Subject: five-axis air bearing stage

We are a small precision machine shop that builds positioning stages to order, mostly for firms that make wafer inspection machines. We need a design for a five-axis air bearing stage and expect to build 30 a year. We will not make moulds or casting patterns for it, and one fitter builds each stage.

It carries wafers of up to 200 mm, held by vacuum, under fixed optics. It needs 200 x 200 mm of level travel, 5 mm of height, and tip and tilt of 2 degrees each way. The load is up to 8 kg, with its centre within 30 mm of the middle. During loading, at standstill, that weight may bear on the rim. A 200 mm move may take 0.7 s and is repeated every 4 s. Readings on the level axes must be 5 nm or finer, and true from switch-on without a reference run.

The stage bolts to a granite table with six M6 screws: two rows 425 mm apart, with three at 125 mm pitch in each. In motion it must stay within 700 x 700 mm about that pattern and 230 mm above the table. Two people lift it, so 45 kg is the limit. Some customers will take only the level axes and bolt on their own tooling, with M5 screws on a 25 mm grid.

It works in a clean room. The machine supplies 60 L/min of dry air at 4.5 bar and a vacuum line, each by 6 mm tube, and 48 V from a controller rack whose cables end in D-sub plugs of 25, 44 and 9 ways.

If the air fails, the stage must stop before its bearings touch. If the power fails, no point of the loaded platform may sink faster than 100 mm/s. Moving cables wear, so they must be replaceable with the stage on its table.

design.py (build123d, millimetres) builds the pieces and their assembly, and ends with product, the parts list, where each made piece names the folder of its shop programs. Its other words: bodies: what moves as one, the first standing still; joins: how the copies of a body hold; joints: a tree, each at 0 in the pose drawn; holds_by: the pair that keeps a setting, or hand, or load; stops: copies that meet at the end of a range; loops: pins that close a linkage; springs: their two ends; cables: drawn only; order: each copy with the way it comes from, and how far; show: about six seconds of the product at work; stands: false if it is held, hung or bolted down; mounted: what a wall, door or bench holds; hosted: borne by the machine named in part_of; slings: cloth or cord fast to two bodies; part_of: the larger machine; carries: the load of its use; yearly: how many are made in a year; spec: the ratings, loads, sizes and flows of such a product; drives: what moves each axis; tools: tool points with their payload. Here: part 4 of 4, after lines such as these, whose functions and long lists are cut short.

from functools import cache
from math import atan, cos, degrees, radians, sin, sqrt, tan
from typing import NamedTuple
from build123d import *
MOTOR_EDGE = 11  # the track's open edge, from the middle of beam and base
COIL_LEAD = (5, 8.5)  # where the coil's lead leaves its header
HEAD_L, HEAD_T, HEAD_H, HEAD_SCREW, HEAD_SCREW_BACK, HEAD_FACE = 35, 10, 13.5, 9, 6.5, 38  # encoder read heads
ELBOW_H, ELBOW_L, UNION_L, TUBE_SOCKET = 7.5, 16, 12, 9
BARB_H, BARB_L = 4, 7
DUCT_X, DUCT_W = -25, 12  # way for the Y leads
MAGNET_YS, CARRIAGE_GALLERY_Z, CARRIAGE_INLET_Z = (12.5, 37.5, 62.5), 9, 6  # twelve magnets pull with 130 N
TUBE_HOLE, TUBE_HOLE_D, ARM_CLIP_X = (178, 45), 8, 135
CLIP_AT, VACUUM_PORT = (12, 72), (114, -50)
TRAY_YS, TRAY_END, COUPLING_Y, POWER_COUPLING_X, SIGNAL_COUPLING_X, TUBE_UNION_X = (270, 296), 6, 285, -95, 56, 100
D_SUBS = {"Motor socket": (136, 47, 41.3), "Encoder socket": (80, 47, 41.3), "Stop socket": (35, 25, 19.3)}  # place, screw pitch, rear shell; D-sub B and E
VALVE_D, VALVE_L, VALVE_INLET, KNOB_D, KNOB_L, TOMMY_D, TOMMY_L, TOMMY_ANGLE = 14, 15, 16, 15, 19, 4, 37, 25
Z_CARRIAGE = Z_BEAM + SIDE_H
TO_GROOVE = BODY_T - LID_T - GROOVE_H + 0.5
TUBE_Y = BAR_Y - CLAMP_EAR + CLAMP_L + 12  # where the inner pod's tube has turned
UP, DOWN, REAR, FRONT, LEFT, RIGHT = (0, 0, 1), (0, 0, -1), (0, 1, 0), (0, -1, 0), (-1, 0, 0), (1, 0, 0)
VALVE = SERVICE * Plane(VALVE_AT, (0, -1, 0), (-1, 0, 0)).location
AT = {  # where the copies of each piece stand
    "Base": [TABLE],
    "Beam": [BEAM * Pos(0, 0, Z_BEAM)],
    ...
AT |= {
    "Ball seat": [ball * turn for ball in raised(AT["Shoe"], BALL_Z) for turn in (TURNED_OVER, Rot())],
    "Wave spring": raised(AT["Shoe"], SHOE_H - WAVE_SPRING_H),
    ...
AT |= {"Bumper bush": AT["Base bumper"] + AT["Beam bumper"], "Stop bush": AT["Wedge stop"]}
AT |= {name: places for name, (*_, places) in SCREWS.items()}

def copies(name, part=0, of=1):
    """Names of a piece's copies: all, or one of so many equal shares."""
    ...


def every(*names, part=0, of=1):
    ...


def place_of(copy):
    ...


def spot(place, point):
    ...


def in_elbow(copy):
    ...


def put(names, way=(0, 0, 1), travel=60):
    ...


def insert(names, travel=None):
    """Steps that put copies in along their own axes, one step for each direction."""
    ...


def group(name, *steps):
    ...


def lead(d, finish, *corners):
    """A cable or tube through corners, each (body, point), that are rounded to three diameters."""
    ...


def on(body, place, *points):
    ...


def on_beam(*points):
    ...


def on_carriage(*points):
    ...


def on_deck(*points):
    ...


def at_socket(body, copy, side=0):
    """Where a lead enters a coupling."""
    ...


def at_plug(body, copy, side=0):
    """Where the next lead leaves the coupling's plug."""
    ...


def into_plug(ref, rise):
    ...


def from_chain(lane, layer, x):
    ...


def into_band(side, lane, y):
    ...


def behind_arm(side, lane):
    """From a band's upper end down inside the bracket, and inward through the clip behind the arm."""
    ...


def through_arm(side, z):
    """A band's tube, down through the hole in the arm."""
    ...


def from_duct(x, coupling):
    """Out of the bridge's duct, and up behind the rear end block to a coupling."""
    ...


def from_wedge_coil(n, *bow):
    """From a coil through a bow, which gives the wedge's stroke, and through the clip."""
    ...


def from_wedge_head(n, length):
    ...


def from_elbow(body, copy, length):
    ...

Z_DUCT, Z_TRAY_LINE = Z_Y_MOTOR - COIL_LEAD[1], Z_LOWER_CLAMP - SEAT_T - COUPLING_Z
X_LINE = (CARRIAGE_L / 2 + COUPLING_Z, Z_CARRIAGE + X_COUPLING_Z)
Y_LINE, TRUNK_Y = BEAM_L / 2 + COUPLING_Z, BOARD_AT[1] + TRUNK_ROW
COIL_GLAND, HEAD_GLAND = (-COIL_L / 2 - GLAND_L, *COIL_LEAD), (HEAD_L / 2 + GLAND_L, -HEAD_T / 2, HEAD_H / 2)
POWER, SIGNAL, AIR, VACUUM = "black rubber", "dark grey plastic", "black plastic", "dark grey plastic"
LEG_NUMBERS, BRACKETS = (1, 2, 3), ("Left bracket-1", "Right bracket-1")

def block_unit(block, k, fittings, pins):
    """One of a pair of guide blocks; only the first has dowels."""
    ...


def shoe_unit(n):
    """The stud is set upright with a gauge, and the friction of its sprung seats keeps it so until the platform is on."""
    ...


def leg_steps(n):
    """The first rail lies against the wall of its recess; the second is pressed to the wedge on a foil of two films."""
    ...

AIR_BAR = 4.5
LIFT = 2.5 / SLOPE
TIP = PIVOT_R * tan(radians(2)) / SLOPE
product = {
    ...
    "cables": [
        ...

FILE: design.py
        # on the beam: from the chain to the couplings
        lead(4, AIR, *from_chain(4, 1, -61), *on("beam", AT["Air union"][0], (0, 0, UNION_L + 4), (0, 0, UNION_L))),
        lead(4, POWER, *from_chain(2, 1, -49), *on_beam((-60, 243.5, 61), (-82, 246, 59), (-80, Y_LINE, 63)), *at_plug("beam", "Motor coupling-1")),
        lead(3, SIGNAL, *from_chain(1, 1, -48), *on_beam((-60, 239, 52.5), (-75, 239, 52.5), (-75, Y_LINE, 52.5)), *at_plug("beam", "Encoder coupling-1")),
        *[lead(4, POWER, *from_chain(lane, 0, x), *on_beam((x, COUPLING_Y + side, Z_TRAY_LINE)), *at_socket("beam", "Power coupling-1", side)) for lane, x, side in ((3, -54, 6), (2, -59, 1))],
        *[lead(d, SIGNAL, *from_chain(lane, 0, x), *on_beam((x, 252, 76), (x, COUPLING_Y + side, 61), (20, COUPLING_Y + side, 61), (45, COUPLING_Y + side, Z_TRAY_LINE)),
               *at_socket("beam", "Signal coupling-1", -side)) for d, lane, x, side in ((4, 1, -64, 9), (3, 0, -69, 14))],
        lead(4, VACUUM, *from_chain(3, 1, -49), *on_beam((-59, 249, 57), (-59, TUBE_Y, 58), (-30, TUBE_Y, 62.5), (84, TUBE_Y, 62.5), (99, TUBE_Y, Z_TRAY_LINE)), *at_socket("beam", "Tube union-1")),
        # on the beam: to the Y motor and head, and into the bands
        lead(4, POWER, *on("beam", AT["Y coil"][0], COIL_GLAND), *on_beam((72, MOTOR_EDGE + COIL_LEAD[0], Z_DUCT), (72, 60, Z_DUCT)), *from_duct(DUCT_X + 2.5, "Motor coupling-1")),
        lead(3, SIGNAL, *on("beam", AT["Read head"][0], HEAD_GLAND, (HEAD_GLAND[0] + 6, *HEAD_GLAND[1:])),
             *on_beam(*[(x, HEAD_FACE - HEAD_T / 2, Z_DUCT) for x in (40, 58)], (58, 62, Z_DUCT)), *from_duct(DUCT_X - 2.5, "Encoder coupling-1")),
        *[lead(4, POWER, *at_plug("beam", "Power coupling-1", side), *into_band(-1, lane, COUPLING_Y + side)) for lane, side in ((0, 7), (1, 2))],
        lead(4, AIR, *from_elbow("beam", "Air elbow-1", 12), *on_beam((0, 304, 44), (-40, 304, 57), (-143, 299, 57)), *into_band(-1, 2, 279)),
        *[lead(d, SIGNAL, *at_plug("beam", "Signal coupling-1", -side), *into_band(1, lane, COUPLING_Y + side)) for d, lane, side in ((4, 0, 14), (3, 1, 9))],
        lead(4, VACUUM, *at_plug("beam", "Tube union-1"), *into_band(1, 2, TUBE_Y)),
        # on the carriage
        lead(4, POWER, *behind_arm(-1, 0), *on_carriage((-60, TRUNK_Y, 102)), *into_plug("J1", 14)),
        lead(4, SIGNAL, *behind_arm(1, 0), *on_carriage((70, TRUNK_Y, 102)), *into_plug("J5", 14)),
        lead(4, POWER, *behind_arm(-1, 1), *on_carriage((-70, *X_LINE)), *at_plug("carriage", "Motor coupling-2")),
        lead(3, SIGNAL, *behind_arm(1, 1), *on_carriage((95, *X_LINE)), *at_plug("carriage", "Encoder coupling-2")),
        lead(4, POWER, *on("carriage", AT["X coil"][0], COIL_GLAND, (COIL_GLAND[0] - 12, *COIL_LEAD)), *on_carriage((21, *X_LINE)), *at_socket("carriage", "Motor coupling-2")),
        lead(3, SIGNAL, *on("carriage", AT["Read head"][1], HEAD_GLAND, (60, *HEAD_GLAND[1:])), *on_carriage((30, *X_LINE)), *at_socket("carriage", "Encoder coupling-2")),
        lead(4, AIR, *through_arm(-1, 93), *on_carriage((-107, TUBE_HOLE[1], Z_CARRIAGE + CARRIAGE_INLET_Z)), *from_elbow("carriage", "Air elbow-2", 13.5)[::-1]),
        lead(4, VACUUM, *through_arm(1, 93), *on_carriage((VACUUM_PORT[0], TUBE_HOLE[1], 96), (VACUUM_PORT[0], 0, 101)), *from_elbow("carriage", "Vacuum elbow-3", 10)[::-1]),
        # in the module
        lead(4, VACUUM, *from_elbow("carriage", "Vacuum elbow-2", 27), *on_deck((68, -73, 15)), *from_elbow("platform", "Vacuum elbow-1", 16)[::-1]),
        lead(3, POWER, *from_wedge_coil(1, (-37, -19, 14), (-33, -1, 14), (4, -7, 14), (4, 46, 14)), *on_deck((-6, 90, 22)), *into_plug("J3", 14)),
        lead(3, POWER, *from_wedge_coil(2, (12, -5, 17), (9, 46, 13)), *on_deck((7, 88, 19)), *into_plug("J4", 11)),
        lead(3, POWER, *from_wedge_coil(3, (-19, 12, 15), (-1, 12, 14), (-1, 46, 13)), *on_deck((-10, 96, 17)), *into_plug("J2", 11)),
        lead(3, SIGNAL, *from_wedge_head(1, 48), *on_deck((14, -10, 22), (6, 45, 22), (9, 82, 21)), *into_plug("J7", 11)),
        lead(3, SIGNAL, *from_wedge_head(2, 40), *on_deck((14, 80, 17)), *into_plug("J8", 10)),
        lead(3, SIGNAL, *from_wedge_head(3, 56), *on_deck((-8, 2, 24), (1, 45, 24), (3, 82, 24)), *into_plug("J6", 14)),
        *[lead(2.5, AIR, *on("carriage", AT["Barb elbow"][n - 1], (BARB_L, 0, BARB_H), (BARB_L + 8, 0, BARB_H)), *on(f"shoe {n}", AT["Shoe barb"][n - 1], (0, 0, BARB_L + 12), (0, 0, BARB_L))) for n in LEG_NUMBERS],
    ],
    # The stage is built with its base bolted to a raised, open stand, so that it is reached from below and never turned over.
    # The rear end block and the right side block are pressed home on a foil of two films while their screws are tightened.
    "order": group(
        "stage",
        put("Base-1"), insert(copies("Mounting screw")),
        group("Y motor", put(["Y track-1", "Y coil-1"])), put("@Y motor", DOWN), insert(copies("Track screw", 0, 2)), put("Long scale-1", DOWN),
        insert(copies("Base bumper") + copies("Bumper bush", 0, 2)), insert(copies("Bumper screw", 0, 2)),
        [block_unit("End block", k, ("End restrictor", "End block plug", "Beam O-ring", "Bridge O-ring"), ("Beam dowel", "Bridge dowel")) for k in (0, 1)],
        group("beam", put("Beam-1"), insert(copies("Beam restrictor")), put(copies("Beam strip")), put(copies("Preload strip")), insert(copies("Beam plug")),
              insert(copies("Strip gallery plug")), insert(["Air union-1", "Air elbow-1"]), put("Long scale-2"), put("@end block 1", DOWN), insert(copies("End block screw", 0, 2))),
        put("@beam"), put("@end block 2", DOWN), insert(copies("End block screw", 1, 2)),
        group("bridge", put("Bridge-1"), insert(copies("Bridge restrictor")), put(copies("Bridge strip"), DOWN), put("Read head-1"), insert(copies("Read head screw", 0, 5))),
        put("@bridge", DOWN), insert(copies("Frame screw")), insert(copies("Y coil screw")),
        insert(["Motor coupling-1", "Encoder coupling-1"]), insert(copies("Coupling screw")[:2]),
        group("X motor", put(["X track-1", "X coil-1"])), put("@X motor"), insert(copies("Track screw", 1, 2)),
        [block_unit("Side block", k, ("Side restrictor", "Side block plug", "Side O-ring"), ("Side dowel",)) for k in (0, 1)],
        group("carriage", put("Carriage top-1"), insert(copies("Carriage plug")), insert(copies("Preload magnet")), insert(copies("Module dowel"), 30), insert(["Air elbow-2"]),
              put("Read head-2", DOWN), insert(copies("Read head screw", 1, 5)), put("@side block 1", DOWN), insert(copies("Side block screw", 0, 2))),
        put("@side block 2"), put("@carriage"), insert(copies("Side block screw", 1, 2)), insert(copies("X coil screw")),
        insert(["Motor coupling-2", "Encoder coupling-2"]), insert(copies("Coupling screw")[5:]),
        insert(copies("Beam bumper") + copies("Bumper bush", 1, 2)), insert(copies("Bumper screw", 1, 2)),
        put("Adapter O-ring-1"), put("Adapter-1"), insert(copies("Adapter screw")), put("Adapter O-ring-2"),
        *[shoe_unit(n) for n in LEG_NUMBERS],
        group("board", put("Junction board-1"), put(every("Motor plug", "Encoder plug")), put(every("Trunk plug", "Signal plug"), DOWN)),
        group("module", put("Module body-1"), insert(copies("Body restrictor")), put("Gallery plate-1", DOWN), insert(copies("Barb elbow")), insert(copies("Vacuum elbow")[1:]),
              insert(copies("Module earth screw")), put(copies("Wedge strip")), *[leg_steps(n) for n in LEG_NUMBERS], put(every("Wedge stop", "Stop bush")), insert(copies("Stop screw")),
              put("@board"), insert(copies("Board screw")), put("Lead clip-1"), insert(["Clip screw-1"])),
        put("@module"), insert(copies("Module screw")),
        group("platform", put("Platform-1"), insert(copies("Vacuum restrictor")), insert(copies("Platform dowel")), put("Carrier-1", DOWN), insert(copies("Carrier screw")), insert(["Vacuum elbow-1"])),
        put("@platform"), insert(copies("Stud screw")), put("Cover-1"), insert(copies("Cover screw")), put(copies("Cover cap")),
        insert(copies("Harness clip")), insert(copies("Clip screw")[1:]),
        group("bars", put("Bar mount-1"), put(["Left bar-1", "Right bar-1"]), insert(copies("Bar screw"))),
        put("@bars"), insert(copies("Bar mount screw")),
        [group(f"{side.lower()} bracket", put(f"{side} bracket-1"), put(f"Grommet-{k + 1}")) for k, side in enumerate(("Left", "Right"))],
        put("@left bracket", LEFT), put("@right bracket", RIGHT), insert(copies("Bracket screw")),
        group("left tray", put("Left tray-1"), insert(copies("Power coupling")), insert(copies("Coupling screw")[2:3])),
        group("right tray", put("Right tray-1"), insert(every("Signal coupling", "Tube union")), insert(copies("Coupling screw")[3:5])),
        put(copies("Clamp seat")), put("@left tray", DOWN, 10), put("@right tray", DOWN, 10), put("Flat cable band-1", LEFT, 100), put("Flat cable band-2", RIGHT, 100),
        put(copies("Clamp cap", 0, 2)), put(copies("Clamp cap", 1, 2), DOWN, 20), insert(every("Bracket clamp screw", "Clamp screw"), 22),
        group("connector box", put("Connector box-1"), put(every(*D_SUBS), UP, 20), insert(copies("Jack screw")), insert(copies("Vacuum union")), insert(copies("Earth screw")),
              put("Box lid-1"), insert(copies("Lid screw")), put(every("Cable chain", "Chain fixed end", "Chain moving end")), insert(copies("Chain box screw"))),
        put("@connector box", DOWN, 100), insert(copies("Box screw")), insert(copies("Chain mount screw")),
        group("air service", put("Service bracket-1"), insert(copies("Service plug")), insert(["Air elbow-3"]), put(["Valve body-1", "Valve plug-1"], LEFT, 20),
              insert(copies("Switch O-ring")), put("Pressure switch-1", RIGHT, 20), insert(copies("Switch screw"))),
        put("@air service", LEFT), insert(copies("Service screw")), put("Switch stay-1"), insert(copies("Stay screw")),
    )["steps"],
    "show": [
        {"move": {"Y": -110, "X": -80}, "seconds": 0.9},  # scan to the wafer's corners
        {"move": {"Y": 75}, "seconds": 1},
        {"move": {"X": 100}, "seconds": 0.9},
        {"move": {"Y": 0, "X": 0, "lift 1": -LIFT, "lift 2": -LIFT, "lift 3": -LIFT}, "seconds": 0.9},
        {"move": {"lift 1": LIFT, "lift 2": LIFT, "lift 3": LIFT}, "seconds": 0.7},  # Z
        {"move": {"lift 1": -TIP, "lift 2": TIP / 2, "lift 3": TIP / 2}, "seconds": 0.7},  # tip
        {"move": {"lift 1": 0, "lift 2": TIP * sin(radians(60)), "lift 3": -TIP * sin(radians(60))}, "seconds": 0.7},  # tilt
        {"move": {"lift 2": 0, "lift 3": 0}, "seconds": 0.6},
    ],
    "stands": False,
    "mounted": ["Base-1", *copies("Mounting screw")],
    "part_of": "wafer inspection machine with a granite table",
    "spec": {
        "grams": 35000,
        "volts": 48,
        "flows": [
            {"of": "air", "bar": AIR_BAR, "in": spot(VALVE, (VALVE_INLET - TUBE_SOCKET / 2, 0, VALVE_L / 2)), "out": in_elbow("Air elbow-3"), "open": {"air valve": 0}, "shut": {"air valve": 90}, "bore": 2},
            {"of": "air", "bar": AIR_BAR, "in": spot(place_of("Air union-1"), (0, 0, UNION_L - TUBE_SOCKET / 2)), "out": in_elbow("Air elbow-1"), "bore": 2},
            {"of": "air", "bar": AIR_BAR, "in": in_elbow("Air elbow-2"), "out": spot(place_of("Barb elbow-1"), (0, 0, -TO_GROOVE)), "bore": 2},
        ],
    },
}
